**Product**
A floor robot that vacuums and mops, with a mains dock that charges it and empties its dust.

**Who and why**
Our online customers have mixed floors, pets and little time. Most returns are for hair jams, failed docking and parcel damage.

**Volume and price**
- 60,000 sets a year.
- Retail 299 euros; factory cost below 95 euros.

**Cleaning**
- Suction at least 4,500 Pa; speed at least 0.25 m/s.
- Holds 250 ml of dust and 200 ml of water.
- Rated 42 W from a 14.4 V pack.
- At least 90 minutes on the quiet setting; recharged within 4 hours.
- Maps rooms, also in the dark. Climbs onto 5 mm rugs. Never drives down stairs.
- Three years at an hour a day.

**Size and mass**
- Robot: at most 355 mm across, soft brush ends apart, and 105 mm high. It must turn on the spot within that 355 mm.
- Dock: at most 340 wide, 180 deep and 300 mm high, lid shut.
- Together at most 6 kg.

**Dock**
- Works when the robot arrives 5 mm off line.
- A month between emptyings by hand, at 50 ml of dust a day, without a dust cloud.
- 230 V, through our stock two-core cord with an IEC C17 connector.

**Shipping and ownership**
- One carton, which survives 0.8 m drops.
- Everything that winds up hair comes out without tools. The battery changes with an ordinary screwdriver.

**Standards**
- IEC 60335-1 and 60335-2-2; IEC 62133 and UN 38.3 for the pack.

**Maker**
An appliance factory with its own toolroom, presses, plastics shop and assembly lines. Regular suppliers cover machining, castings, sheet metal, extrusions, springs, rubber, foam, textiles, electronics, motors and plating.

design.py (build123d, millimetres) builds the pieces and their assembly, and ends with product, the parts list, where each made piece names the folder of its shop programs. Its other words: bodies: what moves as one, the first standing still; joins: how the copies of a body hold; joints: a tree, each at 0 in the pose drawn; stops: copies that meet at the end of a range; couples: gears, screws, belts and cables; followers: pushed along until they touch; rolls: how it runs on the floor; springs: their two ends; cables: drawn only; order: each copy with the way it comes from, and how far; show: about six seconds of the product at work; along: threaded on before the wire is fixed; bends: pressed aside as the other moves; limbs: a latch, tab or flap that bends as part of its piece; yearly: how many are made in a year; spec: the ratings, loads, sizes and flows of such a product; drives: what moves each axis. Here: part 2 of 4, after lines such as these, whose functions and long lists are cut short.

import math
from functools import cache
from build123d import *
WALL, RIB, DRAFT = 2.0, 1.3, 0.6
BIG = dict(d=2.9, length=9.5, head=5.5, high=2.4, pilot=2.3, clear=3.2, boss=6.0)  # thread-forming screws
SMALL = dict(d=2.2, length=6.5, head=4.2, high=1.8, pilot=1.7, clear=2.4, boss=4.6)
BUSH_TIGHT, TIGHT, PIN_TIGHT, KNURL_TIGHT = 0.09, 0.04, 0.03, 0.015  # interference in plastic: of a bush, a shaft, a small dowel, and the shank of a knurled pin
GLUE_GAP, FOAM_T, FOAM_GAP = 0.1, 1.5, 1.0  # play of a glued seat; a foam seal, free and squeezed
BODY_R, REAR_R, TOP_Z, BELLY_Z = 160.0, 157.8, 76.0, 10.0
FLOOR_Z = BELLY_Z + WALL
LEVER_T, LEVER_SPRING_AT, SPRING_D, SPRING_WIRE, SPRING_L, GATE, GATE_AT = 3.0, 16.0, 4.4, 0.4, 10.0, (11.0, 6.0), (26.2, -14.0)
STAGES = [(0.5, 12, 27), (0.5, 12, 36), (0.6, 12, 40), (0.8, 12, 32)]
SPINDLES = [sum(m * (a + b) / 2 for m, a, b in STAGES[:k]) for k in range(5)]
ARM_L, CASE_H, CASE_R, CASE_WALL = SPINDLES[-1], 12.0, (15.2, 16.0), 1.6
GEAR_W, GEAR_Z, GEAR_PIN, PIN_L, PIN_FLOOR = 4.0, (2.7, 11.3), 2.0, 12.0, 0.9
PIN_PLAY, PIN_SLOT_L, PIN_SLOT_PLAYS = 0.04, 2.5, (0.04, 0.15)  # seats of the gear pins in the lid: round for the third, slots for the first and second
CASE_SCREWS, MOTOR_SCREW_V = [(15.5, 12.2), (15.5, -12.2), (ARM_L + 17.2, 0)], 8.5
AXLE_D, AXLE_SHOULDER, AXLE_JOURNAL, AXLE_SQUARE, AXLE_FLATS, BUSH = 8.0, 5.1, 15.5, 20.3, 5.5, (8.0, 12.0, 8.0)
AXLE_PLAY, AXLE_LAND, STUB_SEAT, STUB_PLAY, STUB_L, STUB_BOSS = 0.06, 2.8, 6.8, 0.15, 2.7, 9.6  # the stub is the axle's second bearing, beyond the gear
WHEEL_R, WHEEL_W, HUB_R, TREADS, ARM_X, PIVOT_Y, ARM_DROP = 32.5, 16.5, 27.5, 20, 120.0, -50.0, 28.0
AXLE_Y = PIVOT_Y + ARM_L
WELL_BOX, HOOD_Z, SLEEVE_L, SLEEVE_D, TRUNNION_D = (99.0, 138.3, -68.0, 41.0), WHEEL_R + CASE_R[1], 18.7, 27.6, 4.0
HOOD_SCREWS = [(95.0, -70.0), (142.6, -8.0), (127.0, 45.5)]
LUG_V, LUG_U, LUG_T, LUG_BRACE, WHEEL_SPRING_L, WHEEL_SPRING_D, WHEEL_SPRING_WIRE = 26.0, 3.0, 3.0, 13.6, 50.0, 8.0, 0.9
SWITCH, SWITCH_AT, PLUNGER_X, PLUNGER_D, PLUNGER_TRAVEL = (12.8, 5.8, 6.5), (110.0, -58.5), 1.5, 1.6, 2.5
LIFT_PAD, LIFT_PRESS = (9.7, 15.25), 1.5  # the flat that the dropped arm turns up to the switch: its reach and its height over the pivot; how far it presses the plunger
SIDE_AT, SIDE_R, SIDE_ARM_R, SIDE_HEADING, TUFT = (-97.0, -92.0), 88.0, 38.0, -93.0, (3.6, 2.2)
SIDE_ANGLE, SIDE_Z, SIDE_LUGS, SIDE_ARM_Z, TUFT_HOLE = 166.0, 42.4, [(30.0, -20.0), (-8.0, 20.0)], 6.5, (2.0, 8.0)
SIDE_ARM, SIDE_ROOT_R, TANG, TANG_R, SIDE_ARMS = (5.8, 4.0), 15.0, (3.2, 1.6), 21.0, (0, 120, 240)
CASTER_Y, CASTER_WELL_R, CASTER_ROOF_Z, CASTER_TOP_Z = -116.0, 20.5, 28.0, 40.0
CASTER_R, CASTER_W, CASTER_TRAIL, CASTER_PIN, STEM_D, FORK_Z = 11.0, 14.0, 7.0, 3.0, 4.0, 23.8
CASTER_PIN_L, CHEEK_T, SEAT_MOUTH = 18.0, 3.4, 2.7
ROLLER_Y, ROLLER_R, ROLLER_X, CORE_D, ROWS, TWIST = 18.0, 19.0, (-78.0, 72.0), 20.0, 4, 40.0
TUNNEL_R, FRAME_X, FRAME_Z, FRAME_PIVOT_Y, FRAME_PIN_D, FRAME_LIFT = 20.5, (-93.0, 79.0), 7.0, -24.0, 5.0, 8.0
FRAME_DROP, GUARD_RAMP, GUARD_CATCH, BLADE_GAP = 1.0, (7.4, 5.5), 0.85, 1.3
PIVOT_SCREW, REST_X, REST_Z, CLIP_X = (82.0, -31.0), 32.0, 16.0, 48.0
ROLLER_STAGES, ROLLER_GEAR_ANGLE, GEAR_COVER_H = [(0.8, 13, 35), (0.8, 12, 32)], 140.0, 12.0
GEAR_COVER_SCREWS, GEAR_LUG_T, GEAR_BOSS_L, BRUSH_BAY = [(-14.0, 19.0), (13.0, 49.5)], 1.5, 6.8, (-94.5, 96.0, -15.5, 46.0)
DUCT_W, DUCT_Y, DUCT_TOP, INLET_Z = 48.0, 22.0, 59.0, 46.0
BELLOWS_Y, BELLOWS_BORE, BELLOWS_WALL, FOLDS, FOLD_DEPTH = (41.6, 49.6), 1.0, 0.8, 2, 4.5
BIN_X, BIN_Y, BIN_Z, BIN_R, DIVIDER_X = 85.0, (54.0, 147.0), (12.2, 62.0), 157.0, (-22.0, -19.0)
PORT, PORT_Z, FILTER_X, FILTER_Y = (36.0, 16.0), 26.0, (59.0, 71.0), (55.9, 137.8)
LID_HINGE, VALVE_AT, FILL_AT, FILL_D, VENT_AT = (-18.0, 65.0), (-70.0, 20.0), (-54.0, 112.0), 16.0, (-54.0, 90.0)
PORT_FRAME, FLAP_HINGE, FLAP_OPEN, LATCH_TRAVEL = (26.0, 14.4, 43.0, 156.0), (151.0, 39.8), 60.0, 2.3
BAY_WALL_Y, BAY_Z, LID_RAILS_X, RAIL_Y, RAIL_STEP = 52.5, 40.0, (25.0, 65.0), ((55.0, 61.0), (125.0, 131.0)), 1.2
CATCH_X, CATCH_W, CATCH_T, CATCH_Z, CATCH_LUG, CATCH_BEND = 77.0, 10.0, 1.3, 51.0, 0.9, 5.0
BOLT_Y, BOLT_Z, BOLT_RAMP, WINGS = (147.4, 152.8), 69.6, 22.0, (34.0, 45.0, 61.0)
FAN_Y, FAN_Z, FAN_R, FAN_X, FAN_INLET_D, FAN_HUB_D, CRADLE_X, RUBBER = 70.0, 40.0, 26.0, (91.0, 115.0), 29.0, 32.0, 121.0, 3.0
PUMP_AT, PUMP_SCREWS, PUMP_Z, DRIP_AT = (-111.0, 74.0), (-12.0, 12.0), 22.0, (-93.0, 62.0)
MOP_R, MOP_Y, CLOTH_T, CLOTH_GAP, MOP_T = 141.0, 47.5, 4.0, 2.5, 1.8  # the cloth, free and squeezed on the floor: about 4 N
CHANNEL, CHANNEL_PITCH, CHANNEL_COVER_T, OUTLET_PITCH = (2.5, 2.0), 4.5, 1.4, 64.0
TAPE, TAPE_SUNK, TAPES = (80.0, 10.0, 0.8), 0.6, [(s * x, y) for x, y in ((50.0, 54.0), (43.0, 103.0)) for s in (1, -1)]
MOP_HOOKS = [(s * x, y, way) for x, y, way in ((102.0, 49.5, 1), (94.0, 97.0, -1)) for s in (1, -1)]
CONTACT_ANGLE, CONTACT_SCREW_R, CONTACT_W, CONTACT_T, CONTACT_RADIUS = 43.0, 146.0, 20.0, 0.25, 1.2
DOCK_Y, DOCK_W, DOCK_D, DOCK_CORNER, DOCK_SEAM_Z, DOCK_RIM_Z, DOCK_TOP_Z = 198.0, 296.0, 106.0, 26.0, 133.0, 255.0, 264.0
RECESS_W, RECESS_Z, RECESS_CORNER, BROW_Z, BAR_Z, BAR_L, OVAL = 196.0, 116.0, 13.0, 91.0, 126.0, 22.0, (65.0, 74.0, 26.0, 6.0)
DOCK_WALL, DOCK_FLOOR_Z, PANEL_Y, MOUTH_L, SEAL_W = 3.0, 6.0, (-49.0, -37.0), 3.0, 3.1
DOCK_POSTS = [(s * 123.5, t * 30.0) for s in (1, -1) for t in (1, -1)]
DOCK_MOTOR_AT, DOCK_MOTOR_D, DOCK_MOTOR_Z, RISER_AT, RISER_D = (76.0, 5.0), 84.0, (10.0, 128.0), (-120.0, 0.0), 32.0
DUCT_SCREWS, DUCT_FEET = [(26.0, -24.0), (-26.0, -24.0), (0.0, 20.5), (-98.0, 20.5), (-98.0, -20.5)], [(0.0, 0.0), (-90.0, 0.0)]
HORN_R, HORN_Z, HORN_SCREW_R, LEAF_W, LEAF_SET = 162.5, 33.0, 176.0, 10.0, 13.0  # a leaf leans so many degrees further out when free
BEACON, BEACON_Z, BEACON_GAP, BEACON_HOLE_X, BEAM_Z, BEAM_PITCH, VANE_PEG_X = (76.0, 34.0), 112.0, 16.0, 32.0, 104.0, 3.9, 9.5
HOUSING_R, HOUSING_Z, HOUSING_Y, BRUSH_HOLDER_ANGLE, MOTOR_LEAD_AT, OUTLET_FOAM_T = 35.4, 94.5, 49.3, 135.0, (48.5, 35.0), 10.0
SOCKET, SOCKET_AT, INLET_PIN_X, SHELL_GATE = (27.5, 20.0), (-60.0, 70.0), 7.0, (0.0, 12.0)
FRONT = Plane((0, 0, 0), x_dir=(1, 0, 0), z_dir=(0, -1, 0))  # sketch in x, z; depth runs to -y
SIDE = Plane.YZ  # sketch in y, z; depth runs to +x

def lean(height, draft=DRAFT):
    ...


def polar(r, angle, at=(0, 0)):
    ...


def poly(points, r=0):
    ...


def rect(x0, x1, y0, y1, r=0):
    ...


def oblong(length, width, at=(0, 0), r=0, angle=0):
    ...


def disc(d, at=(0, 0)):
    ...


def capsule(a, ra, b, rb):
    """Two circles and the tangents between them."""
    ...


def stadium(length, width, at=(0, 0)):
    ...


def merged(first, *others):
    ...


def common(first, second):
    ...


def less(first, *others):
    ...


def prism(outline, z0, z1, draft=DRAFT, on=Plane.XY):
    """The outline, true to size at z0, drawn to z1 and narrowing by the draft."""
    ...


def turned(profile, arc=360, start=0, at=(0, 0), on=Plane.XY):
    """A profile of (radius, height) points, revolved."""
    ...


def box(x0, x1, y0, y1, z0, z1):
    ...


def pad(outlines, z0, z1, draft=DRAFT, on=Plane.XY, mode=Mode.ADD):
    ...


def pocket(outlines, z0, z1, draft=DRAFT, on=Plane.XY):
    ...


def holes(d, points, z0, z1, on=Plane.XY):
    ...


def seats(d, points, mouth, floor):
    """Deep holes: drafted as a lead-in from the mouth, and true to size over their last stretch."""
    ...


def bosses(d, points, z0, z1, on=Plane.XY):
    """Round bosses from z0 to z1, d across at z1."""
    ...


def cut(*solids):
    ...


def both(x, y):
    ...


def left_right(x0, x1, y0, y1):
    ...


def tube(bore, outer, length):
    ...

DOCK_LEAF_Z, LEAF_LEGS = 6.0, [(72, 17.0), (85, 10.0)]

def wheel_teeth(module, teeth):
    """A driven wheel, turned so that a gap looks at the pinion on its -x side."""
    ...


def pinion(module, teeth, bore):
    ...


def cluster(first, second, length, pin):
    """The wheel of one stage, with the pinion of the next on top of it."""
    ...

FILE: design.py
def make_output_gear():
    """The last wheel, in one with its hollow axle: a journal and a square on one side, a stub on the other."""
    with BuildPart() as gear:
        pad(wheel_teeth(STAGES[3][0], STAGES[3][2]), 0, GEAR_W, 0)
        pocket(less(disc(19.4), disc(10.4)), 0, GEAR_W - WALL, 0)
        pad(disc(9.6), 0, -AXLE_SHOULDER)
        r, start = (AXLE_D - AXLE_PLAY) / 2, BUSH[2] - AXLE_JOURNAL - 0.1
        end = start - AXLE_LAND  # it runs in the bush on a land without draft
        add(turned([(0, -AXLE_SHOULDER), (r + lean(start + AXLE_SHOULDER), -AXLE_SHOULDER), (r, start), (r, end), (r - lean(end + AXLE_JOURNAL), -AXLE_JOURNAL), (0, -AXLE_JOURNAL)]))
        pad(disc(STUB_SEAT - STUB_PLAY), GEAR_W, GEAR_W + STUB_L, 0)
        pad(oblong(AXLE_FLATS, AXLE_FLATS, r=0.6), -AXLE_JOURNAL, -AXLE_SQUARE)
        pocket(disc(4.2), GEAR_W + STUB_L, -11)
        seats(BIG["pilot"] - 0.1, [(0, 0)], -AXLE_SQUARE, -11)
    return gear.part


def case_outline(grow=0):
    return capsule((0, 0), CASE_R[0] + grow, (ARM_L, 0), CASE_R[1] + grow)


def gear_room():
    """The inside that the wheel arms and the side brush's case share."""
    pins = [(u, 0) for u in SPINDLES[1:4]]
    pocket(case_outline(-CASE_WALL), CASE_H, WALL)
    bosses(SMALL["boss"], CASE_SCREWS[:2], WALL, CASE_H)
    pad([disc(4.4, p) for p in pins], WALL, GEAR_Z[0] - 0.15, 0)
    holes(GEAR_PIN - PIN_TIGHT, pins, PIN_FLOOR, GEAR_Z[0])
    pocket([disc(SMALL["pilot"] + 0.06, p) for p in CASE_SCREWS], CASE_H, 6.5)
    pocket([disc(SMALL["pilot"] - 0.1, p) for p in CASE_SCREWS], 6.5, 3)
    holes(6.3, [(0, 0)], 0, WALL)
    holes(2.2, [(0, MOTOR_SCREW_V), (0, -MOTOR_SCREW_V)], 0, WALL)


def wheel_arm(up):
    """The gear case that swings; up is the side of its spring lug."""
    axle, r = (ARM_L, 0), CASE_R[0] - lean(CASE_H) - 0.02
    with BuildPart() as arm:
        pad([case_outline(), disc(SMALL["boss"] + 0.4, CASE_SCREWS[2])], CASE_H, 0)
        gear_room()
        add(turned([(12.3, 0), (r, 0), (r - lean(SLEEVE_L), -SLEEVE_L), (SLEEVE_D / 2, -SLEEVE_L), (SLEEVE_D / 2 - lean(3, 1), -SLEEVE_L - 3), (12.3 + lean(SLEEVE_L + 3), -SLEEVE_L - 3)]))
        reach, high = LIFT_PAD
        flat = poly([(0, 0), (0, up * high), (-reach, up * high), (-reach, 0)]).rotate(Axis.Z, up * ARM_DROP)
        pad(less(flat, disc(2 * CASE_R[0] - 2)), CASE_H, -11)  # presses the lift switch over the last of the drop
        pad(disc(16.4, axle), 0, -BUSH[2])
        seats(BUSH[1] - BUSH_TIGHT, [axle], -BUSH[2], 0)
        pocket(disc(AXLE_D + 0.8, axle), 0, WALL, 2)
        lug = poly([(u, up * v) for u, v in ((LUG_U, 6), (LUG_U, LUG_V + 3.5), (-LUG_U, LUG_V + 3.5), (-LUG_BRACE, 6))])
        pad(less(lug, disc(2 * CASE_R[0] - 2)), CASE_H, CASE_H - LUG_T, 0)
        holes(2.4, [(0, up * LUG_V)], CASE_H - LUG_T, CASE_H)
    return arm.part


def make_left_arm():
    return wheel_arm(1)


def make_right_arm():
    return wheel_arm(-1)


def case_lid():
    """The third pin, which bears most, locates the lid, and the first clocks it. The slots lie along the line of centres, so their flanks take the tooth forces."""
    pins, floor = [(u, 0) for u in SPINDLES[1:4]], PIN_FLOOR + PIN_L + 0.15
    pad([case_outline(), disc(SMALL["boss"] + 0.4, CASE_SCREWS[2])], CASE_H, CASE_H + WALL, 0)
    pad([disc(4.4, p) for p in pins], CASE_H, GEAR_Z[1] + 0.15, 0)
    holes(GEAR_PIN + PIN_PLAY, pins[2:], GEAR_Z[1], floor)
    pocket([stadium(PIN_SLOT_L, GEAR_PIN + play, p) for p, play in zip(pins, PIN_SLOT_PLAYS)], GEAR_Z[1], floor, 0)
    holes(SMALL["clear"], CASE_SCREWS, CASE_H, CASE_H + WALL)


def make_arm_lid():
    with BuildPart() as lid:
        case_lid()
        pad(disc(STUB_BOSS, (ARM_L, 0)), GEAR_Z[1] + 0.15, GEAR_Z[1] + STUB_L + 1.6, 0)
        holes(STUB_SEAT, [(ARM_L, 0)], GEAR_Z[1], GEAR_Z[1] + STUB_L + 0.3)
        pad(disc(8), CASE_H - 1.4, CASE_H, 0)
        pad(disc(8), CASE_H + WALL, CASE_H + 4.1, 0)
        holes(TRUNNION_D - PIN_TIGHT, [(0, 0)], CASE_H - 1.4, CASE_H + 4.1)
    return lid.part


def make_side_case():
    axle = (ARM_L, 0)
    with BuildPart() as case:
        pad([case_outline(0.2), disc(SMALL["boss"] + 0.8, CASE_SCREWS[2])], 0, CASE_H)
        gear_room()
        pad([capsule((u * 0.75, v * 0.75) if u < 0 else (u, v * 0.9), 3.4, (u, v), 3.4) for u, v in SIDE_LUGS], 0, WALL, 0)
        holes(BIG["clear"], SIDE_LUGS, 0, WALL)
        pad(disc(STUB_BOSS, axle), WALL, GEAR_Z[1] - GEAR_W - 0.15)
        holes(STUB_SEAT, [axle], GEAR_Z[1] - GEAR_W - STUB_L - 0.3, GEAR_Z[1] - GEAR_W)
        pocket(disc(STUB_SEAT - 1, axle), GEAR_Z[1] - GEAR_W, WALL, 1)
    return case.part


SIDE_BUSH_Z = GEAR_Z[1] + AXLE_JOURNAL - 0.2 - BUSH[2]


def make_side_lid():
    axle, shoulder = (ARM_L, 0), GEAR_Z[1] + AXLE_SHOULDER + 0.15
    with BuildPart() as lid:
        case_lid()
        bosses(16, [axle], CASE_H + WALL, SIDE_BUSH_Z + BUSH[2])
        pocket(disc(10.6, axle), CASE_H, shoulder)
        holes(AXLE_D + 0.6, [axle], shoulder, SIDE_BUSH_Z)
        seats(BUSH[1] - BUSH_TIGHT, [axle], SIDE_BUSH_Z + BUSH[2], SIDE_BUSH_Z)
    return lid.part


def square_socket(z0, z1, angle=0):
    pocket(oblong(AXLE_FLATS + 0.08, AXLE_FLATS + 0.08, r=0.5, angle=angle), z0, z1)


def make_side_brush():
    """The hard hub; it ends in three tangs, well inside the bumper."""
    seat = SIDE_Z - GEAR_Z[1] - AXLE_SQUARE
    with BuildPart() as brush:
        for way in (1, -1):
            for (width, high), reach in ((SIDE_ARM, SIDE_ROOT_R), (TANG, TANG_R)):
                pad([rect(11.2, reach, -width / 2, width / 2).rotate(Axis.Z, a) for a in SIDE_ARMS], SIDE_ARM_Z, SIDE_ARM_Z + way * (high - GLUE_GAP) / 2, 0)
        add(turned([(0, seat - WALL), (3.6, seat - WALL), (3.7, SIDE_ARM_Z - 2), (5.5, SIDE_ARM_Z - 2), (5.6, 7.4), (10.9, 7.4), (11, SIDE_ARM_Z - 2), (12.9, SIDE_ARM_Z - 2), (13, SIDE_ARM_Z),
                    (12.4, 9.4), (6, 9.4), (5.9, seat + 4.6), (0, seat + 4.6)]))
        square_socket(seat + 4.6, seat, SIDE_ANGLE - SIDE_HEADING)
        holes(BIG["clear"], [(0, 0)], seat - WALL, seat)
    return brush.part


def tang_socket():
    return prism(oblong(TANG[0] + GLUE_GAP, TANG[1], (0, SIDE_ARM_Z)), SIDE_ROOT_R, TANG_R + 0.3, 0, SIDE)


def make_side_arm():
    """Rubber: it folds against a wall or a chair's leg."""
    with BuildPart() as arm:
        for way in (1, -1):
            pad(rect(SIDE_ROOT_R, SIDE_ARM_R, -SIDE_ARM[0] / 2, SIDE_ARM[0] / 2), SIDE_ARM_Z, SIDE_ARM_Z + way * SIDE_ARM[1] / 2, 0)
        chamfer(arm.edges().filter_by(Axis.X), 0.5)
        cut(tang_socket())
        holes(TUFT_HOLE[0], [(0, SIDE_ARM_Z)], SIDE_ARM_R, SIDE_ARM_R - TUFT_HOLE[1], SIDE)
    return arm.part


# ---------------------------------------------------------------- wheels and caster

HUB_Z = GEAR_Z[1] - GEAR_W - AXLE_SQUARE  # where the hub bears on the axle's end
TYRE_Z = (-1.2 - WHEEL_W, -1.2)


def hub_rim():
    return [(HUB_R - 0.1, TYRE_Z[0]), (HUB_R, HUB_Z - 1), (HUB_R - lean(WHEEL_W), TYRE_Z[1])]


def make_wheel_hub():
    inner = HUB_R - WALL
    with BuildPart() as hub:
        add(turned([(0, HUB_Z - WALL), (inner - 0.1, HUB_Z - WALL), (inner, TYRE_Z[0]), *hub_rim(), (inner + 0.15, TYRE_Z[1]), (inner, HUB_Z), (10.4, HUB_Z), (10.2, -2), (8.8, -2), (8.6, HUB_Z),
                    (6, HUB_Z), (5.9, HUB_Z + 4.7), (0, HUB_Z + 4.7)]))  # the inner ring laps the arm's nose against hair
        pad([oblong(16.4, 1.4, polar(18, a), angle=a) for a in range(0, 360, 60)], HUB_Z, -5)
        square_socket(HUB_Z + 4.7, HUB_Z)
        holes(BIG["clear"], [(0, 0)], HUB_Z - WALL, HUB_Z)
    return hub.part


def make_tyre():
    middle, pitch, base = sum(TYRE_Z) / 2, 360 / TREADS, WHEEL_R - 2
    block = lambda a: Face(Wire([Edge.make_three_point_arc(*[polar(WHEEL_R, a + k * 0.3 * pitch) for k in (-1, 0, 1)]),
                                 *Wire.make_polygon([polar(WHEEL_R, a + 0.3 * pitch), polar(base - 1, a + 0.36 * pitch), polar(base - 1, a - 0.36 * pitch), polar(WHEEL_R, a - 0.3 * pitch)], close=False).edges()]))
    with BuildPart() as tyre:
        add(turned([*hub_rim(), (base - 0.15, TYRE_Z[1]), (base, middle), (base - 0.15, TYRE_Z[0])]))
        for row, z in enumerate(TYRE_Z):
            first = prism(block(row * pitch / 2), middle, z)
            add([first.rotate(Axis.Z, k * pitch) for k in range(TREADS)])
    return tyre.part


def make_wheel_spring():
    return tube(WHEEL_SPRING_D - 2 * WHEEL_SPRING_WIRE, WHEEL_SPRING_D, WHEEL_SPRING_L)


SPRING_X, SPRING_Z, SPRING_Y = ARM_X + CASE_H - LUG_T / 2, WHEEL_R + LUG_V, PIVOT_Y + LUG_U
LUG_SLOT_END = PIVOT_Y + LUG_U / math.cos(math.radians(ARM_DROP)) + (HOOD_Z + WALL - WHEEL_R) * math.tan(math.radians(ARM_DROP))


def wheel_arch(r, x0, x1):
    return prism(disc(2 * r, (AXLE_Y, WHEEL_R)), 90, 130, 0, SIDE) & prism(rect(x0, x1, -50, 60), WHEEL_R, 80)


def switch_windows(grow):
    return [oblong(1.4 + grow, 3, (SWITCH_AT[0] + s * (SWITCH[0] / 2 - 0.6 + grow / 2), SWITCH_AT[1])) for s in (1, -1)]

@cache
def make_left_hood():
    x0, x1, y0, y1 = WELL_BOX
    roof, post = HOOD_Z + WALL, SPRING_Y + WHEEL_SPRING_L
    with BuildPart() as hood:
        pad(rect(x0, x1, y0, y1), WHEEL_R, roof)
        add(wheel_arch(WHEEL_R + 2.9, x0, ARM_X + 2.2))
        pad([capsule(p, 3.4, (min(max(p[0], x0 + 2), x1 - 2), min(max(p[1], y0 + 2), y1 - 2)), root) for p, root in zip(HOOD_SCREWS, (3.4, 6, 7))], WHEEL_R, WHEEL_R + 3, 0)
        pad([oblong(8, RIB, (SWITCH_AT[0], SWITCH_AT[1] + s * (SWITCH[1] + RIB + 0.2) / 2)) for s in (1, -1)], roof, roof + 1.5, 0)
        for s in (1, -1):  # hooks over the lift switch
            end, top = SWITCH_AT[0] + s * (SWITCH[0] / 2 + 0.1), roof + SWITCH[2] + 0.05
            pad(oblong(1.2, 3.4, (end + s * 0.6, SWITCH_AT[1])), roof, top + 1.9)
            pad(poly([(end + s * x, top + z) for x, z in ((0.6, 0), (-0.6, 0), (-0.6, 0.3), (0.2, 1.8), (0.6, 1.8))]), -SWITCH_AT[1] - 1.5, 1.5 - SWITCH_AT[1], 0, FRONT)
        pad(oblong(LUG_T + 0.2, 12, (SPRING_X, post + 5.92)), roof, SPRING_Z + 4)
        pocket(oblong(6, 2.4, (SPRING_X, post + 4.2)), SPRING_Z + 4, SPRING_Z - 1)  # takes the spring's hook
        pocket(rect(x0 + WALL, x1 - WALL, y0 + WALL, y1 - WALL), WHEEL_R, HOOD_Z)
        cut(wheel_arch(WHEEL_R + 1.1, x0 + WALL, ARM_X + 0.2))
        pocket([rect(SPRING_X - 2, SPRING_X + 2, PIVOT_Y - LUG_BRACE + 3, LUG_SLOT_END), disc(3, (SWITCH_AT[0] + PLUNGER_X, SWITCH_AT[1])), *switch_windows(0)], HOOD_Z, roof, 0)
        holes(SLEEVE_D + 0.3, [(PIVOT_Y, WHEEL_R)], x0 - 1, x0 + 3, SIDE)
        holes(TRUNNION_D + 0.15, [(PIVOT_Y, WHEEL_R)], x1 - 3, x1 + 1, SIDE)
        holes(BIG["clear"], HOOD_SCREWS, WHEEL_R, WHEEL_R + 3)
    return hood.part


def make_right_hood():
    with BuildPart() as hood:
        add(make_left_hood())
        mirror(about=Plane.YZ, mode=Mode.REPLACE)
    return hood.part


def make_caster_fork():
    """The roller's pin snaps into open seats, and pulls out with the roller for cleaning."""
    inner, pin, reach = CASTER_W / 2 + 0.2, (CASTER_TRAIL, CASTER_R), CASTER_PIN_L / 2 + 0.15
    mouth = [(CASTER_TRAIL + s * (SEAT_MOUTH / 2 + wider), CASTER_R - down) for s, rows in ((1, 1), (-1, -1)) for wider, down in ((0, 0), (0, 1.4), (0.8, 5))[::rows]]
    with BuildPart() as fork:
        pad(left_right(inner, inner + CHEEK_T, -8, 15), FORK_Z, 5)
        pad(merged(disc(9, pin), poly([(-7, FORK_Z), polar(4.5, 215, pin), polar(4.5, -8, pin), (14, FORK_Z)])), -12, 12, 0, SIDE, Mode.INTERSECT)
        pad(disc(2 * CASTER_WELL_R - 2.4), FORK_Z, FORK_Z + 2.2, 0)
        pad(disc(8.5), FORK_Z + 2.2, CASTER_ROOF_Z - 0.05, 0)
        holes(STEM_D - TIGHT, [(0, 0)], FORK_Z, CASTER_ROOF_Z)
        pocket(merged(disc(CASTER_PIN + 0.02, pin), poly(mouth)), -reach, reach, 0, SIDE)
    return fork.part


def make_caster_roller():
    half = CASTER_W / 2
    with BuildPart() as roller:
        with BuildSketch(Plane.XZ):
            with BuildLine():
                ThreePointArc((CASTER_R - 1.2, -half), (CASTER_R, 0), (CASTER_R - 1.2, half))
                Polyline((CASTER_R - 1.2, half), (8, half), (7.8, 1.2), (3.8, 1.2), (3.6, half), (1.57, half), (1.57, -half), (3.6, -half), (3.8, -1.2), (7.8, -1.2), (8, -half), (CASTER_R - 1.2, -half))
            make_face()
        revolve(axis=Axis.Z)
    return roller.part


STEM_HEAD, STEM_L, STEM_GROOVE = (7.0, 1.2), CASTER_TOP_Z - FORK_Z + 2.4, (3.2, CASTER_TOP_Z - FORK_Z + 0.1, 0.65)


def make_caster_stem():
    (head, high), r, (groove, at, wide) = STEM_HEAD, STEM_D / 2, STEM_GROOVE
    with BuildPart() as stem:
        add(turned([(0, -high), (head / 2, -high), (head / 2, 0), (r, 0), (r, at), (groove / 2, at), (groove / 2, at + wide), (r, at + wide), (r, STEM_L - 0.3), (r - 0.3, STEM_L), (0, STEM_L)]))
    return stem.part


# ---------------------------------------------------------------- roller and floating frame

ROLLER_SPINDLES = [sum(m * (a + b) / 2 for m, a, b in ROLLER_STAGES[:k]) for k in range(3)]
ROLLER_RATIO = math.prod(b / a for _, a, b in ROLLER_STAGES)
GEAR_PLANE = Plane((FRAME_X[1] + WALL, *polar(ROLLER_SPINDLES[2], ROLLER_GEAR_ANGLE, (ROLLER_Y, ROLLER_R))), x_dir=(0, *polar(-1, ROLLER_GEAR_ANGLE)), z_dir=(1, 0, 0))
GEAR_LUGS = [tuple(GEAR_PLANE.to_local_coords(Vector(0, *p)))[:2] for p in GEAR_COVER_SCREWS]
ROLLER_BUSH, CAP_BUSH, DRIVE_FLATS, ROLLER_GEAR_Z = (12.0, 16.0, 4.0), (5.0, 9.0, 5.0), 7.0, (0.4, 4.6, 9.0)


def tunnel(r, foot, x0, x1):
    """A half round over the roller, with skirts whose feet stand that far from its axis."""
    y, z = ROLLER_Y, ROLLER_R
    skirts = Wire.make_polygon([(y + r, z), (y + foot, FRAME_Z), (y - foot, FRAME_Z), (y - r, z)], close=False)
    return prism(Face(Wire([Edge.make_three_point_arc((y - r, z), (y, z + r), (y + r, z)), *skirts.edges()])), x0, x1, 0, SIDE)


def frame_room():
    inside = tunnel(TUNNEL_R, TUNNEL_R + 0.13, -100, 100) & prism(rect(FRAME_X[0] + WALL, FRAME_X[1] - WALL, -20, 60), FRAME_Z, 50)
    return inside.fuse(prism(rect(WALL - DUCT_W / 2, DUCT_W / 2 - WALL, DUCT_Y + WALL, ROLLER_Y + TUNNEL_R - 0.05), ROLLER_R, DUCT_TOP - WALL))


def inlet_outline(grow):
    return oblong(PORT[0] + 2 * grow, PORT[1] + 2 * grow, (0, INLET_Z), 2 + grow)


def make_brush_frame():
    x0, x1, outer, axis = *FRAME_X, TUNNEL_R + WALL, ROLLER_R
    front, rear = ROLLER_Y - outer, ROLLER_Y + outer
    (boss_y, _), (ear_y, ear_z) = GEAR_COVER_SCREWS
    with BuildPart() as frame:
        add(tunnel(outer, outer - 0.13, -100, 100))
        add(prism(rect(x0, 99, -20, 60), axis, 50).fuse(prism(rect(x0, 99, -20, 60), axis, 0)), mode=Mode.INTERSECT)
        pad(rect(-DUCT_W / 2, DUCT_W / 2, DUCT_Y, rear), axis, DUCT_TOP)
        for z in (axis - 4, axis + 4):
            pad([rect(-x1, 4 - x1, FRAME_PIVOT_Y - 4, front + 1), rect(x1 - 4, x1 + 1, FRAME_PIVOT_Y - 4, front + 1), rect(x1 - GEAR_BOSS_L, x1 - 1, boss_y - 3.3, boss_y + 3.3)], axis, z, 1)
        pad(rect(x1 - GEAR_BOSS_L, x1 + 1, ear_y - 3.3, ear_y + 3.3), axis + TUNNEL_R - 2, ear_z + 3.3)
        pad(left_right(REST_X - 3, REST_X + 3, rear - 1, BRUSH_BAY[3] + 3), axis, REST_Z, 0)  # rest on the chassis
        pad(left_right(CLIP_X - 4, CLIP_X + 4, front - GUARD_CATCH, rear + GUARD_CATCH), axis, axis - 3, 0)  # catches of the guard
        cut(frame_room(), box(x1, 110, -50, 60, 0, 70))
        pocket(inlet_outline(BELLOWS_BORE + BELLOWS_WALL), -rear, 3 - rear, 0, FRONT)
        pad(disc(FRAME_PIN_D, (FRAME_PIVOT_Y, axis)), x1 - 1, x1 + 5, 0, SIDE)
        pad(disc(FRAME_PIN_D, (FRAME_PIVOT_Y, axis)), 1 - x1, -x1 - 5, 0, SIDE)
        holes(19.2, [(ROLLER_Y, axis)], x1 - 3, x1, SIDE)
        holes(BIG["pilot"], GEAR_COVER_SCREWS, x1 - GEAR_BOSS_L, x1, SIDE)
    return frame.part


def make_pivot_cap():
    screw = (0, PIVOT_SCREW[1] - FRAME_PIVOT_Y)
    with BuildPart() as cap:
        pad(rect(-2.6, 2.6, screw[1] - 3, 4.6), 0, WALL, 0)
        pad(common(disc(9.2), rect(-5, 5, 0, 5)), -2.6, 2.6, 0, SIDE)
        pad(rect(-2.6, 2.6, screw[1] - 3, 6), 0, 5, mode=Mode.INTERSECT)
        holes(FRAME_PIN_D + 0.25, [(0, 0)], -3, 3, SIDE)
        holes(SMALL["clear"], [screw], 0, WALL)
    return cap.part


def gear_cover_outline(grow=0):
    motor, middle, roller = ((u, 0) for u in ROLLER_SPINDLES)
    return merged(capsule(motor, 13.4 + grow, middle, 17 + grow), disc(2 * (15.8 + grow), roller))


def gear_lugs():
    return [capsule(p, 3.4, (p[0], p[1] * 0.7), 3.4) for p in GEAR_LUGS]


def make_gear_plate():
    middle, roller = ((u, 0) for u in ROLLER_SPINDLES[1:])
    with BuildPart() as plate:
        pad([gear_cover_outline(), *gear_lugs()], 0, -WALL, 0)
        pad(disc(19, roller), -WALL, -ROLLER_BUSH[2] - 1, 0)
        seats(ROLLER_BUSH[1] - BUSH_TIGHT, [roller], 0, -ROLLER_BUSH[2])
        holes(ROLLER_BUSH[0] + 1, [roller], -ROLLER_BUSH[2] - 1, -ROLLER_BUSH[2])
        pad(disc(6, middle), 0, ROLLER_GEAR_Z[0] - 0.1, 0)  # thrust face of the cluster
        holes(3 - PIN_TIGHT, [middle], PIN_FLOOR - WALL, ROLLER_GEAR_Z[0])
        holes(10.1, [(0, 0)], -WALL, 0)
        holes(2.8, [(0, 8), (0, -8)], -WALL, 0)
        holes(BIG["clear"], GEAR_LUGS, -WALL, 0)
    return plate.part


def make_gear_cover():
    middle, roller = ((u, 0) for u in ROLLER_SPINDLES[1:])
    with BuildPart() as cover:
        pad(gear_cover_outline(), 0, GEAR_COVER_H)
        pad(gear_lugs(), 0, GEAR_LUG_T, 0)
        pocket(gear_cover_outline(-CASE_WALL), 0, GEAR_COVER_H - CASE_WALL)
        pad([disc(6, middle), disc(5.6, roller)], GEAR_COVER_H - CASE_WALL, ROLLER_GEAR_Z[2] + 0.2, 0)
        holes(3 - PIN_TIGHT, [middle], ROLLER_GEAR_Z[2], PIN_FLOOR - WALL + PIN_L + 0.15)
        holes(2.56, [roller], ROLLER_GEAR_Z[2], GEAR_COVER_H)
        holes(BIG["clear"], GEAR_LUGS, 0, WALL)
    return cover.part


def make_roller_pinion():
    return pinion(*ROLLER_STAGES[0][:2], 2.3)


def make_roller_cluster():
    return cluster(*ROLLER_STAGES, ROLLER_GEAR_Z[2] - ROLLER_GEAR_Z[0], 3.0)


def make_roller_gear():
    low, high, end = ROLLER_GEAR_Z
    with BuildPart() as gear:
        pad(wheel_teeth(ROLLER_STAGES[1][0], ROLLER_STAGES[1][2]), low, high, 0)
        pocket(disc(19.6), high, low + 1.8)
        pad(disc(ROLLER_BUSH[0] - 0.06), low, -7, 0)
        pocket(oblong(DRIVE_FLATS + 0.25, DRIVE_FLATS + 0.25, angle=135 - ROLLER_GEAR_ANGLE), -7, low)
        pad(disc(3.7), low + 1.8, end)
        pad(disc(2.44), end, GEAR_COVER_H - 0.6, 0)
    return gear.part


def make_roller_core():
    """A ribbed spindle along x, with the square drive end at the left and a stub at the right."""
    x0, x1 = ROLLER_X
    end, r = FRAME_X[1] - 0.4, CORE_D / 2
    with BuildPart() as core:
        for way in (1, -1):
            pad([rect(x0 + 1, x1 - 1, -1.2, 1.2), rect(x1 - 2.4, x1, -16, 16), *[oblong(2.4, 30, (x0 + 1.2 + k * 24.4, 0)) for k in range(6)]], 0, way * 15)
        pad(rect(x0 + 1, x1 - 1, -r - 1, r + 1), -1.2, 1.2, 0)
        add(turned([(0, x0), (r, x0), (r, x1 - 2.6), (14, x1 - 2.6), (14, x1 + 1), (0, x1 + 1)], on=SIDE), mode=Mode.INTERSECT)
        pad(oblong(DRIVE_FLATS, DRIVE_FLATS, angle=45), x1 - 1, end, 0, SIDE)
        pocket(disc(3.6), end, x1 - 0.6, 1, SIDE)
        pad(disc(CAP_BUSH[0] - 0.06), x0 + 1, x0 - 5.2, 0, SIDE)
    return core.part


SLEEVE_R, SLEEVE_HALF = CORE_D / 2 + 1.5, (ROLLER_X[1] - ROLLER_X[0] - 2.8) / 2


def chevron(inner, outer, thick):
    """A strip that winds from the middle of the roller to both ends, as a V."""
    section = common(less(disc(2 * outer), disc(2 * inner)), rect(0, 30, -thick / 2, thick / 2))
    half = Solid.extrude_linear_with_rotation(section, (0, 0, 0), (0, 0, SLEEVE_HALF), TWIST)
    return half.fuse(half.mirror(Plane.XY))


def make_roller_sleeve():
    with BuildPart() as sleeve:
        pad(less(disc(2 * SLEEVE_R), disc(CORE_D - 0.8)), -SLEEVE_HALF, SLEEVE_HALF, 0)  # stretched over the core's ribs
        blade = chevron(SLEEVE_R - 0.7, ROLLER_R - 0.1, 1.4)
        add([blade.rotate(Axis.Z, 360 * k / ROWS) for k in range(ROWS)])
    return sleeve.part


def make_end_cap():
    r, foot = TUNNEL_R - 0.15, FRAME_Z - ROLLER_R + 0.05
    with BuildPart() as cap:
        pad(merged(common(disc(2 * r), rect(-r, r, 0, r)), rect(-r, r, foot, 0)), 0, -WALL, 0)
        bosses(12.6, [(0, 0)], -WALL, -CAP_BUSH[2] - 1.2)
        seats(CAP_BUSH[1] - BUSH_TIGHT, [(0, 0)], 0, -CAP_BUSH[2])
    return cap.part


CAP_X, SCRAPER_Y = ROLLER_X[0] - 0.3, 36.0


def clip_windows():
    edge = TUNNEL_R + WALL
    return [oblong(8.4, 1.8, (x, ROLLER_Y + s * (edge + 0.05))) for x in (CLIP_X, -CLIP_X) for s in (1, -1)]


GUARD_Y, GUARD_RAMP_X = ROLLER_Y - TUNNEL_R - WALL - 2.5, (FRAME_X[0] + 3, FRAME_X[1] - 3)


def make_brush_guard():
    low, edge, (run, rise) = FRAME_Z - WALL, TUNNEL_R + WALL, GUARD_RAMP
    with BuildPart() as guard:
        pad(rect(FRAME_X[0], FRAME_X[1] - 0.3, GUARD_Y, 2 * ROLLER_Y - GUARD_Y, 2), low, FRAME_Z, 0)
        pad(poly([(GUARD_Y + y, low + z) for y, z in ((0, 0), (-run, rise), (0.9 - run, rise + 1.2), (-0.2, WALL), (1, WALL), (1, 0))]), *GUARD_RAMP_X, 0, SIDE)  # rides over sills
        pocket([rect(ROLLER_X[0] - BLADE_GAP, ROLLER_X[1] + 0.5, ROLLER_Y - 15.5, ROLLER_Y + 15.5, 2), *clip_windows()], low, FRAME_Z, 0)
        pad(rect(*ROLLER_X, SCRAPER_Y + 1, SCRAPER_Y + 2.5), low, low - 2.5, 0)
        pad(oblong(1.6, 36, (CAP_X - WALL - 0.95, ROLLER_Y)), FRAME_Z, FRAME_Z + 4.5)  # keeps the end cap home
        pad([oblong(1.6, 30, (x, ROLLER_Y)) for x in (FRAME_X[0] + WALL + 1, FRAME_X[1] - WALL - 1)], FRAME_Z, FRAME_Z + 2, 0)  # locate it in the frame
        for s, ramp in ((1, 0.5), (-1, 0)):  # the front hooks are square; the rear ones are ramped, and a pull at the rear edge takes the guard off
            pad([oblong(8, 1.5, (x, ROLLER_Y + s * (edge + 1.7))) for x in (CLIP_X, -CLIP_X)], FRAME_Z, ROLLER_R + 3)
            barb = poly([(ROLLER_Y + s * (edge + y), ROLLER_R + z) for y, z in ((0.6 if ramp else 0.05, 0.05), (1.5, 0.05), (1.5, 2.8), (1.15, 2.8), (0.05, 0.8), (0.05, 0.1 + ramp))])
            add([prism(barb, x - 3.7, x + 3.7, 0, SIDE) for x in (CLIP_X, -CLIP_X)])
    return guard.part


def make_scraper():
    with BuildPart() as scraper:
        with BuildSketch():
            RectangleRounded(ROLLER_X[1] - ROLLER_X[0], 4.4, 0.5)
        extrude(amount=1)
    return scraper.part


def bellows_loft(rows):
    return Solid.make_loft([(FRONT.offset(-y).location * inlet_outline(grow)).outer_wire() for y, grow in rows], ruled=True)


def bellows_rows(outside):
    """The folds between the two collars, as (y, growth of the port's outline)."""
    (y0, y1), wall = BELLOWS_Y, BELLOWS_WALL
    pitch, bore, crest = (y1 - y0) / FOLDS, BELLOWS_BORE, BELLOWS_BORE + FOLD_DEPTH
    if outside:
        fold = [(0.4, bore + wall), (pitch / 2 - 0.4 - wall, crest + wall), (pitch / 2 + 0.4 + wall, crest + wall), (pitch - 0.4, bore + wall)]
    else:
        fold = [(0.4 + wall, bore), (pitch / 2 - 0.4, crest), (pitch / 2 + 0.4, crest), (pitch - 0.4 - wall, bore)]
    return [(y0 + k * pitch + y, grow) for k in range(FOLDS) for y, grow in fold]


def make_inlet_bellows():
    """Its groove is buttoned into the wall of the brush frame, and its flange is glued to the chassis; the folds have 24 of wall for the 16 that the lifted frame asks."""
    neck, lip, wall = BELLOWS_BORE + BELLOWS_WALL, BIN_Y[0] + 0.6, (ROLLER_Y + TUNNEL_R - 0.3, ROLLER_Y + TUNNEL_R + WALL - 0.3)
    with BuildPart() as bellows:
        add(bellows_loft([(wall[0] - 1.2, neck), *bellows_rows(True), (BAY_WALL_Y, neck)]))
        pad(inlet_outline(neck + 1.1), -wall[0], 1.2 - wall[0], 0, FRONT)
        pad(inlet_outline(neck + 1.1), -wall[1], -wall[1] - 1, 0, FRONT)
        pad(inlet_outline(5.5), 0.4 - BAY_WALL_Y, -BAY_WALL_Y - 0.6, 0, FRONT)
        pad(inlet_outline(neck + 0.5), -BAY_WALL_Y, -lip, 0, FRONT)  # the lip on the bin gives with the thin flange
        cut(bellows_loft([(wall[0] - 2, BELLOWS_BORE), *bellows_rows(False), (lip + 1, BELLOWS_BORE)]))
    return bellows.part


# ---------------------------------------------------------------- bin, tank, fan seats and mop

def bin_outline(x0, x1, inset=0):
    return common(rect(x0, x1, BIN_Y[0] + inset, BIN_Y[1] - inset), disc(2 * (BIN_R - inset)))


def port_outline(grow):
    return oblong(PORT[0] + 2 * grow, PORT[1] + 2 * grow, (0, PORT_Z), 2 + grow)


def make_bin():
    (low, top), inner, floor = BIN_Z, BIN_X - 1.8, BIN_Z[0] + 1.8
    with BuildPart() as tub:
        pad(common(rect(-BIN_X, BIN_X, 40, 170), disc(2 * BIN_R)), top, low)
        add(box(-99, 99, *BIN_Y, 0, 70), mode=Mode.INTERSECT)  # flat faces for the seals
        pad(left_right(PORT_FRAME[0] + 0.1, PORT_FRAME[0] + 1.3, 20, 56), -BIN_Y[1], -BIN_Y[1] - 1.2, 0, FRONT)  # locate the port frame for welding
        pad(poly([(BIN_Y[0] + y, CATCH_Z + z) for y, z in ((0.5, 0), (-CATCH_LUG, 0), (-CATCH_LUG, 0.6), (0.5, 3.4))]), CATCH_X - CATCH_W / 2, CATCH_X + CATCH_W / 2, 0, SIDE)  # lug of the lid's catch
        rooms = [(-inner, DIVIDER_X[0]), (DIVIDER_X[1], FILTER_X[0] - 0.05 - RIB), (FILTER_X[0] - 0.05, FILTER_X[1] + FOAM_GAP), (FILTER_X[1] + FOAM_GAP + RIB, inner)]  # tank, dust, filter, clean air
        pocket([bin_outline(*x, 1.8) for x in rooms], top, floor)
        pocket(rect(FILTER_X[0] - 4, FILTER_X[1] + 4, FILTER_Y[0] + 4, FILTER_Y[1] - 7), top, floor + 3)
        pocket(inlet_outline(0), -BIN_Y[0], -BIN_Y[0] - 3, 0, FRONT)
        pocket(port_outline(0), -BIN_Y[1], -BIN_Y[1] + 3, 0, FRONT)
        holes(7, [VALVE_AT], -BIN_Y[0], -BIN_Y[0] - 3, FRONT)
        holes(FAN_INLET_D - 6, [(FAN_Y, FAN_Z)], BIN_X - 3, BIN_X + 1, SIDE)
    return tub.part


def make_tank_cover():
    top, edge = BIN_Z[1], LID_HINGE[0] - 2.3
    with BuildPart() as cover:
        pad(bin_outline(-BIN_X, edge), top, top + WALL, 0)
        pad(less(bin_outline(2 - BIN_X, DIVIDER_X[0] - 0.2, 2), bin_outline(3.2 - BIN_X, DIVIDER_X[0] - 1.4, 3.2)), top, top - 1.5, 0)  # locates it for welding
        for z in (top, top + 5.6):
            pad([rect(edge - 7, LID_HINGE[0] + 2.6, y, y + 3) for y in (BIN_Y[0] - 3, BIN_Y[1])], top + WALL, z, 1)
        pad([rect(edge - 6.8, edge, y - 1, y + 1) for y in BIN_Y], top, top + WALL, 0)
        holes(2 - KNURL_TIGHT, [LID_HINGE], 4 - BIN_Y[0], -BIN_Y[1] - 4, FRONT)
        holes(FILL_D, [FILL_AT], top, top + WALL)
        holes(1, [VENT_AT], top, top + WALL)  # lets air into the tank as the pump draws
    return cover.part


CATCH_Y = BIN_Y[0] - CATCH_LUG - 0.15  # the inner face of the catch's arm


def catch_window():
    return oblong(CATCH_W - 2, 1.2, (CATCH_X, CATCH_Y + 0.6))


def make_bin_lid():
    (x, z), (y0, y1) = LID_HINGE, RAIL_Y[1]
    with BuildPart() as lid:
        pad([bin_outline(x, BIN_X - 0.2, 0.2), oblong(CATCH_W + 4, 6, (CATCH_X, CATCH_Y - CATCH_T - 0.1 + 3))], z - WALL, z, 0)
        pad(disc(2 * WALL, LID_HINGE), -BIN_Y[0] - 0.2, -BIN_Y[1] + 0.2, 0, FRONT)
        pad(rect(BIN_X - 8, BIN_X - 6, 75, 105), z, z + 1, 0)  # finger grip
        for rail in LID_RAILS_X:  # pads under the deck's rear rails
            pad(poly([(y0 - 5, z), (y0, z + RAIL_STEP), (y1, z + RAIL_STEP), (y1, z)]), rail - 1, rail + 1, 0, SIDE)
        pad(oblong(CATCH_W, CATCH_T + 0.2, (CATCH_X, CATCH_Y - CATCH_T / 2 - 0.1)), z - WALL, CATCH_Z - 7)  # the catch; a finger pulls its tail forward with about 4 N
        pad(poly([(CATCH_Y + y, CATCH_Z - 0.05 - down) for y, down in ((-0.5, 0), (CATCH_LUG, 0), (CATCH_LUG, 0.5), (-0.5, 3.2))]), CATCH_X - CATCH_W / 2 + 1.2, CATCH_X + CATCH_W / 2 - 1.2, 0, SIDE)
        pocket(catch_window(), z - WALL, z, 0)
        for y, way in zip(BIN_Y, (1, -1)):
            holes(2.1, [LID_HINGE], -y, -y - way * 5.6, FRONT)
    return lid.part


def filter_window(inset):
    return bin_outline(FILTER_X[0] - 2 + inset, FILTER_X[1] + 2.5 - inset, 1.8 + inset)


def make_lid_gasket():
    """Runs round the rim only, so that the filter lifts out."""
    edge = LID_HINGE[0] - 2
    with BuildPart() as gasket:
        pad(less(bin_outline(edge, BIN_X), bin_outline(edge + 3.5, BIN_X - 3.5, 3.5), filter_window(0)), 0, FOAM_T, 0)
    return gasket.part


def make_filter_pad():
    """Goes with the lid, and seals the top of the filter."""
    with BuildPart() as seal:
        pad(filter_window(0.05), 0, FOAM_T, 0)
    return seal.part


def make_filter_seal():
    """Lies on the clean side of the filter's slot, whose taper wedges the filter on it; the lid's pad closes the top."""
    (y0, y1), deep = FILTER_Y, BIN_Z[1] - BIN_Z[0] - 1.9
    with BuildPart() as seal:
        pad(less(rect(y0 + 0.5, y1 - 0.9, -deep, 0), rect(y0 + 4, y1 - 4.3, 3.4 - deep, 1)), 0, FOAM_T, 0)
    return seal.part


def make_fill_plug():
    r = FILL_D / 2 + 0.3
    with BuildPart() as plug:
        add(turned([(0, 1.6), (r + 2.5, 1.6), (r + 2.5, 0), (r, 0), (r, -WALL), (r + 0.4, -WALL - 0.4), (r - 0.6, -4.5), (r - 2, -4.5), (r - 2, 0), (0, 0)]))
        pad(rect(r, r + 8, -3, 3, 1), 0, 1.6, 0)
    return plug.part


LATCH_Y, LATCH_SEAT_Z = 150.8, 45.0


def make_port_frame():
    half, low, high, face = PORT_FRAME
    back, top = -BIN_Y[1], BIN_Z[1]
    with BuildPart() as frame:
        pad(rect(-half, half, BIN_Z[0], top - 0.2, 1.5), back, -face, DRAFT, FRONT)
        pad(left_right(half - 1, *WINGS), 1.6 - face, -face, 0, FRONT)  # finger and thumb draw the bin out by these wings
        pocket(rect(3.5 - half, half - 3.5, low, high, 1), back, -face - 1, DRAFT, FRONT)
        pocket([rect(-8.3, 8.3, LATCH_SEAT_Z, top - WALL), *left_right(10, half - WALL, LATCH_SEAT_Z, top - WALL)], back, 1.6 - face, DRAFT, FRONT)
        pad(left_right(SPRING_D / 2 + 0.2, SPRING_D / 2 + 1.5, LATCH_SEAT_Z - 1, LATCH_SEAT_Z + 3), 1.6 - face, back, DRAFT, FRONT)
        pocket(rect(-5.3, 5.3, top - 4, top + 1), back, -153, DRAFT, FRONT)
        pocket(rect(-5.3, 5.3, LATCH_SEAT_Z + SPRING_L - LATCH_TRAVEL, 58), -face, 1.6 - face, 0, FRONT)
        holes(2 - KNURL_TIGHT, [FLAP_HINGE], -half - 1, half + 1, SIDE)
    return frame.part


def make_bin_latch():
    seat, front, back = LATCH_SEAT_Z + SPRING_L, BIN_Y[1] + 0.25, PORT_FRAME[3] - 1.85
    with BuildPart() as latch:
        pad([rect(-8, 8, front, back), rect(-5, 5, back - 1, back + 4)], seat, seat + 2.5, 0)
        for z in (LATCH_SEAT_Z + LATCH_TRAVEL + 0.2, BIN_Z[1] - WALL - 0.08):
            pad(left_right(6.5, 8, front, back), seat, z)
        pad(rect(-5, 5, *BOLT_Y), seat + 2.5, BOLT_Z)
        pocket(left_right(0.9, 3.3, BOLT_Y[0] - 1, BOLT_Y[1] - 2), BOLT_Z, seat + 2.5)
        crest = (BOLT_Y[1] - 0.6, BOLT_Z)
        pocket(poly([polar(-6, BOLT_RAMP, crest), polar(1, BOLT_RAMP, crest), (BOLT_Y[0] - 1, BOLT_Z + 1)]), -6, 6, 0, SIDE)  # lead-in
        pad(disc(2.8, (0, LATCH_Y)), seat, seat - 3, 0)
    return latch.part


def make_flap():
    """Hangs from its hinge at the origin, and opens toward +y."""
    seat, low = BIN_Y[1] + 0.9 - FLAP_HINGE[0], PORT_Z - PORT[1] / 2 - 2.5 - FLAP_HINGE[1]
    with BuildPart() as flap:
        pad(rect(-21, 21, low, -2.6, 1), -seat, -seat - 1.7, 0, FRONT)
        for x in (-22.2, 5):
            pad(merged(disc(4.6), rect(seat, 0, -2.3, 2.3), rect(seat, seat + 1.7, -4, 0)), x, x + 17.2, 0, SIDE)
        holes(2.12, [(0, 0)], -23, 23, SIDE)
    return flap.part


FLAP_WIRE, FLAP_COIL_R, FLAP_TURNS, FLAP_PITCH, FLAP_LEGS, FLAP_LEG_ANGLE = 0.4, 1.45, 12, 0.5, (10.0, 4.0), (-88.5, 24.0)
FLAP_WIND = 360 * FLAP_TURNS + FLAP_LEG_ANGLE[0] - FLAP_LEG_ANGLE[1] + 180
FLAP_COIL_L = FLAP_PITCH * FLAP_WIND / 360


def make_flap_spring():
    """A torsion spring along z: the long leg lies on the flap, the short one under the frame's lintel."""
    length = FLAP_COIL_L
    with BuildPart() as spring:
        pad(less(disc(2 * FLAP_COIL_R + FLAP_WIRE), disc(2 * FLAP_COIL_R - FLAP_WIRE)), -length / 2 - FLAP_WIRE / 2, length / 2 + FLAP_WIRE / 2, 0)
        for way, leg, angle in zip((-1, 1), FLAP_LEGS, FLAP_LEG_ANGLE):
            root = Plane((*polar(FLAP_COIL_R, angle + 90 * way), -way * length / 2), z_dir=(*polar(1, angle), 0))
            pad(disc(FLAP_WIRE - 0.02), 0, leg, 0, root)
    return spring.part


def make_flap_seat():
    with BuildPart() as seat:
        pad(less(oblong(PORT[0] + 6.2, PORT[1] + 6.2, r=2), oblong(*PORT, r=2)), 0, 1, 0)
    return seat.part


def make_fan_seal():
    """Sits on the fan's inlet, in the wall of the bay; its thin cone wipes the bin."""
    r, seat = FAN_INLET_D / 2 - 0.3, FAN_INLET_D / 2 + RUBBER + 0.15
    with BuildPart() as seal:
        add(turned([(r, 0), (seat + 1.8, 0), (seat + 1.8, -3), (seat, -3), (seat, -4.8), (r + 1.2, -4.8), (r - 1.1, -7.1), (r - 2, -6.5), (r, -4.2)]))
    return seal.part


def make_fan_collar():
    r, seat = FAN_HUB_D / 2 - 0.3, FAN_HUB_D / 2 + RUBBER + 0.15
    with BuildPart() as collar:
        add(turned([(r, 0), (seat + 1.8, 0), (seat + 1.8, 4.7), (seat, 4.7), (seat, 8), (r, 8)]))
    return collar.part


FAN_OUTLET = (FAN_Z + 10.0, FAN_Z + FAN_R - 0.6, FAN_Y + 28.0)  # from z, to z, its mouth's y


def make_exhaust_foam():
    with BuildPart() as foam:
        with BuildSketch():
            RectangleRounded(FAN_X[1] - FAN_X[0] - 2, FAN_OUTLET[1] - FAN_OUTLET[0], 1)
        extrude(amount=5)
    return foam.part


def mop_outline(inset=0):
    return common(disc(2 * (MOP_R - inset)), rect(-150, 150, MOP_Y + inset, 150))


MOP_FACE_Z, OUTLETS_X = CLOTH_GAP + MOP_T, [k * OUTLET_PITCH for k in (-1.5, -0.5, 0.5, 1.5)]
CHANNEL_Y = [DRIP_AT[1] + k * CHANNEL_PITCH for k in range(3)]


def mop_windows():
    return [oblong(8, 1.8, (x, y + 2.3 * way)) for x, y, way in MOP_HOOKS] + [disc(1.5, (x, CHANNEL_Y[2])) for x in OUTLETS_X]


def channels(width):
    """From the drip nozzle to the middle, then forking twice: the four outlets are equally far from it."""
    (feed, fork, last), run = CHANNEL_Y, lambda x0, x1, y0, y1: rect(x0 - width / 2, x1 + width / 2, y0 - width / 2, y1 + width / 2)
    return merged(run(DRIP_AT[0], 0, feed, feed), run(0, 0, feed, fork), run(-OUTLET_PITCH, OUTLET_PITCH, fork, fork), *[run(x, x, fork, last) for x in (-OUTLET_PITCH, OUTLET_PITCH)],
                  run(*OUTLETS_X[:2], last, last), run(*OUTLETS_X[2:], last, last))


def tray(grow):
    return oblong(3 * OUTLET_PITCH + 9 + 2 * grow, 2 * CHANNEL_PITCH + 10 + 2 * grow, (0, CHANNEL_Y[1]), 2 + grow)


def make_mop_plate():
    face, top = MOP_FACE_Z, BELLY_Z - 0.05
    with BuildPart() as plate:
        pad(mop_outline(), CLOTH_GAP, face, 0)
        pad(common(less(disc(2 * MOP_R - 0.4), disc(2 * MOP_R - 3.4)), rect(-150, 150, MOP_Y + 8, 150)), face, top)
        pad(less(tray(1.4), tray(0)), face, top)  # locates the channels' cover for welding
        pad(less(channels(2 * CHANNEL_PITCH - CHANNEL[0]), channels(CHANNEL[0])), face, face + CHANNEL[1], 0)
        pad([rect(x - 0.7, x + 0.7, CHANNEL_Y[2] + 5.5, math.sqrt((MOP_R - 1) ** 2 - x * x)) for x in (-60, -20, 20, 60)], face, top)
        for x, y, way in MOP_HOOKS:  # the rear hooks are square; the front ones are ramped, and a pull at the front edge takes the plate off
            pad(oblong(7.6, 1.2, (x, y + 0.8 * way)), face, FLOOR_Z + 2.7)
            tip = [(1.8, 0.05), (2.2, 0.45)] if way > 0 else [(2.2, 0.05)]
            pad(poly([(y + way * out, FLOOR_Z + z) for out, z in ((0.6, 0.05), *tip, (2.2, 0.8), (1.2, 2.6), (0.6, 2.6))]), x - 3.5, x + 3.5, 0, SIDE)
        pocket(mop_windows(), CLOTH_GAP, face, 0)
        pocket([oblong(TAPE[0] + 0.6, TAPE[1] + 0.6, p) for p in TAPES], CLOTH_GAP, CLOTH_GAP + TAPE_SUNK, 0)
    return plate.part


def make_channel_cover():
    """Closes the water channels; its cup stands under the drip nozzle."""
    low = MOP_FACE_Z + CHANNEL[1]
    with BuildPart() as cover:
        pad(tray(-GLUE_GAP), low, low + CHANNEL_COVER_T, 0)
        pad(less(disc(8, DRIP_AT), disc(5.6, DRIP_AT)), low + CHANNEL_COVER_T, BELLY_Z - 0.1, 0)
        holes(CHANNEL[0], [DRIP_AT], low, BELLY_Z)
    return cover.part


def make_mop_cloth():
    """Its looped back peels off the hook tapes for washing."""
    with BuildPart() as cloth:
        outline = mop_outline()
        pad(outline.fillet_2d(3, [v for v in outline.vertices() if v.Y < MOP_Y + 1]), 0, CLOTH_T, 0)
    return cloth.part


# ---------------------------------------------------------------- dock, about the middle of its plan

DOCK_FOOT = lean(DOCK_SEAM_Z - DOCK_FLOOR_Z)
DOCK_HEAD = lean(DOCK_RIM_Z - DOCK_SEAM_Z)
CHAMBER_Z, DUCT_Z = DOCK_SEAM_Z + DOCK_WALL, (PORT_FRAME[1] - WALL, PORT_FRAME[2])
HORN_SCREWS = [(x, y - DOCK_Y) for x, y in both(*polar(HORN_SCREW_R, CONTACT_ANGLE))]
HORN_WIRES, HORN_NOTCH_Z = both(126, -46.2), HORN_Z - WALL - 0.5
HOUSING_SCREWS = [(DOCK_MOTOR_AT[0] + s * (HOUSING_R + WALL + 2.8), DOCK_MOTOR_AT[1] + 8) for s in (1, -1)]


def dock_outline(grow):
    return oblong(DOCK_W + 2 * grow, DOCK_D + 2 * grow, r=DOCK_CORNER + grow)


def horns(inset):
    """The two arms that bring the contacts to the robot's rim; their faces stop it before a leaf is overbent."""
    middle, half = polar(HORN_R + inset, CONTACT_ANGLE, (0, -DOCK_Y)), 11 - inset
    a, b = polar(half, CONTACT_ANGLE + 90, middle), polar(-half, CONTACT_ANGLE + 90, middle)
    corners = [a, b, polar((137 - inset - b[0]) / math.cos(math.radians(CONTACT_ANGLE)), CONTACT_ANGLE, b), (137 - inset, -41.5 - inset), (max(a[0], 114 + inset), -41.5 - inset)]
    return [poly([(s * x, y) for x, y in corners]) for s in (1, -1)]


def horn_notches():
    return [oblong(8, LEAF_W + 1.6, (x, y - DOCK_Y), angle=s * CONTACT_ANGLE) for s, (x, y) in zip((1, -1), both(*polar(HORN_R + 1, CONTACT_ANGLE)))]

def make_dock_base():
    low, top, post = DOCK_FLOOR_Z - DOCK_WALL, DOCK_FLOOR_Z, DOCK_SEAM_Z - 10
    inside = DOCK_FOOT - DOCK_WALL - 0.2
    with BuildPart() as base:
        pad(dock_outline(DOCK_FOOT), low, top, 0)
        pad(common(less(dock_outline(inside), dock_outline(inside - 1.5)), rect(-160, 160, -36, 60)), top, top + 3, 0)  # locates the lower shell
        pad(horns(0), low, HORN_Z)
        pad([disc(17, p) for p in DOCK_POSTS], top, post)
        bosses(6.5, DOCK_POSTS, post, DOCK_SEAM_Z)
        bosses(BIG["boss"], DUCT_FEET, top, DUCT_Z[0])
        pad(less(disc(70, DOCK_MOTOR_AT), disc(65.9, DOCK_MOTOR_AT)), top, top + 10)
        pad(left_right(RECESS_W / 2 + 0.5, RECESS_W / 2 + 7, PANEL_Y[0] - 1.7, PANEL_Y[0] + WALL + 1.7), top, top + 16)  # guides of the panel
        pocket(left_right(RECESS_W / 2 - 2, RECESS_W / 2 + 5.2, PANEL_Y[0] - 0.15, PANEL_Y[0] + WALL + 0.15), top + 16, top)
        pocket(horns(WALL), low, HORN_Z - WALL)
        pocket(horn_notches(), low, HORN_NOTCH_Z)
        bosses(SMALL["boss"], HORN_SCREWS, HORN_Z - WALL, DOCK_LEAF_Z + CONTACT_T)
        pocket([disc(13, p) for p in DOCK_POSTS], low, post - WALL)
        holes(BIG["pilot"], DOCK_POSTS, post - WALL, DOCK_SEAM_Z)
        seats(BIG["pilot"] - 0.1, DUCT_FEET, DUCT_Z[0], low + 1)
        seats(SMALL["pilot"], HORN_SCREWS, DOCK_LEAF_Z + CONTACT_T, DOCK_LEAF_Z + SMALL["length"] + 0.8)
        holes(3.5, HORN_WIRES, HORN_Z - WALL, HORN_Z)
        holes(BIG["clear"], HOUSING_SCREWS, low, top)
        holes(6.2, HOUSING_SCREWS, low, top - WALL)
    return base.part


def front_cores():
    """The steel of the recess and of the light bar's slot."""
    front = DOCK_D / 2 + DOCK_FOOT
    return [prism(rect(-RECESS_W / 2 - 3.2, RECESS_W / 2 + 3.2, -30, RECESS_Z + 3.2, RECESS_CORNER + 3.2), front + 0.1, front - 4.4, 36, FRONT), prism(stadium(BAR_L, 2, (0, BAR_Z)), front, front - 4.5, 0, FRONT)]


def rear_cores():
    """The steel of the exhaust slots and of the mains inlet's hole."""
    rear = -DOCK_D / 2 - DOCK_FOOT
    return [prism(o, rear, rear + 4.5, 0, FRONT) for o in [oblong(*SOCKET, SOCKET_AT, 1), *[oblong(2.5, 60, (x, 50), 1) for x in range(46, 107, 5)]]]


def horn_gaps():
    return left_right(113.3, 137.6, -60, -40)


def make_lower_shell():
    with BuildPart() as shell:
        pad(dock_outline(DOCK_FOOT), DOCK_FLOOR_Z, DOCK_SEAM_Z)
        pocket(dock_outline(DOCK_FOOT - DOCK_WALL), DOCK_FLOOR_Z, DOCK_SEAM_Z)
        pocket(horn_gaps(), DOCK_FLOOR_Z, HORN_Z + 0.4)
        cut(*front_cores(), *rear_cores())
    return shell.part


def make_light_bar():
    with BuildPart() as bar:
        pad(stadium(BAR_L - GLUE_GAP, 2 - GLUE_GAP), 0, DOCK_WALL, 0)
        pad(stadium(BAR_L + 4, 5), 0, -1.5, 0)
        pad(oblong(BAR_L - 4, 2.2), -1.5, -BEACON_GAP)  # leads the light from the board
    return bar.part


def mouth_outline(grow):
    half, low, high, _ = PORT_FRAME
    return rect(3.5 - half - grow, half - 3.5 + grow, low - grow, high + grow, 1 + grow)


def collar_outline(grow):
    half, low, high, _ = PORT_FRAME
    return rect(3.5 - half - grow, half - 3.5 + grow, low + 1 - grow, high + grow, 1 + grow)
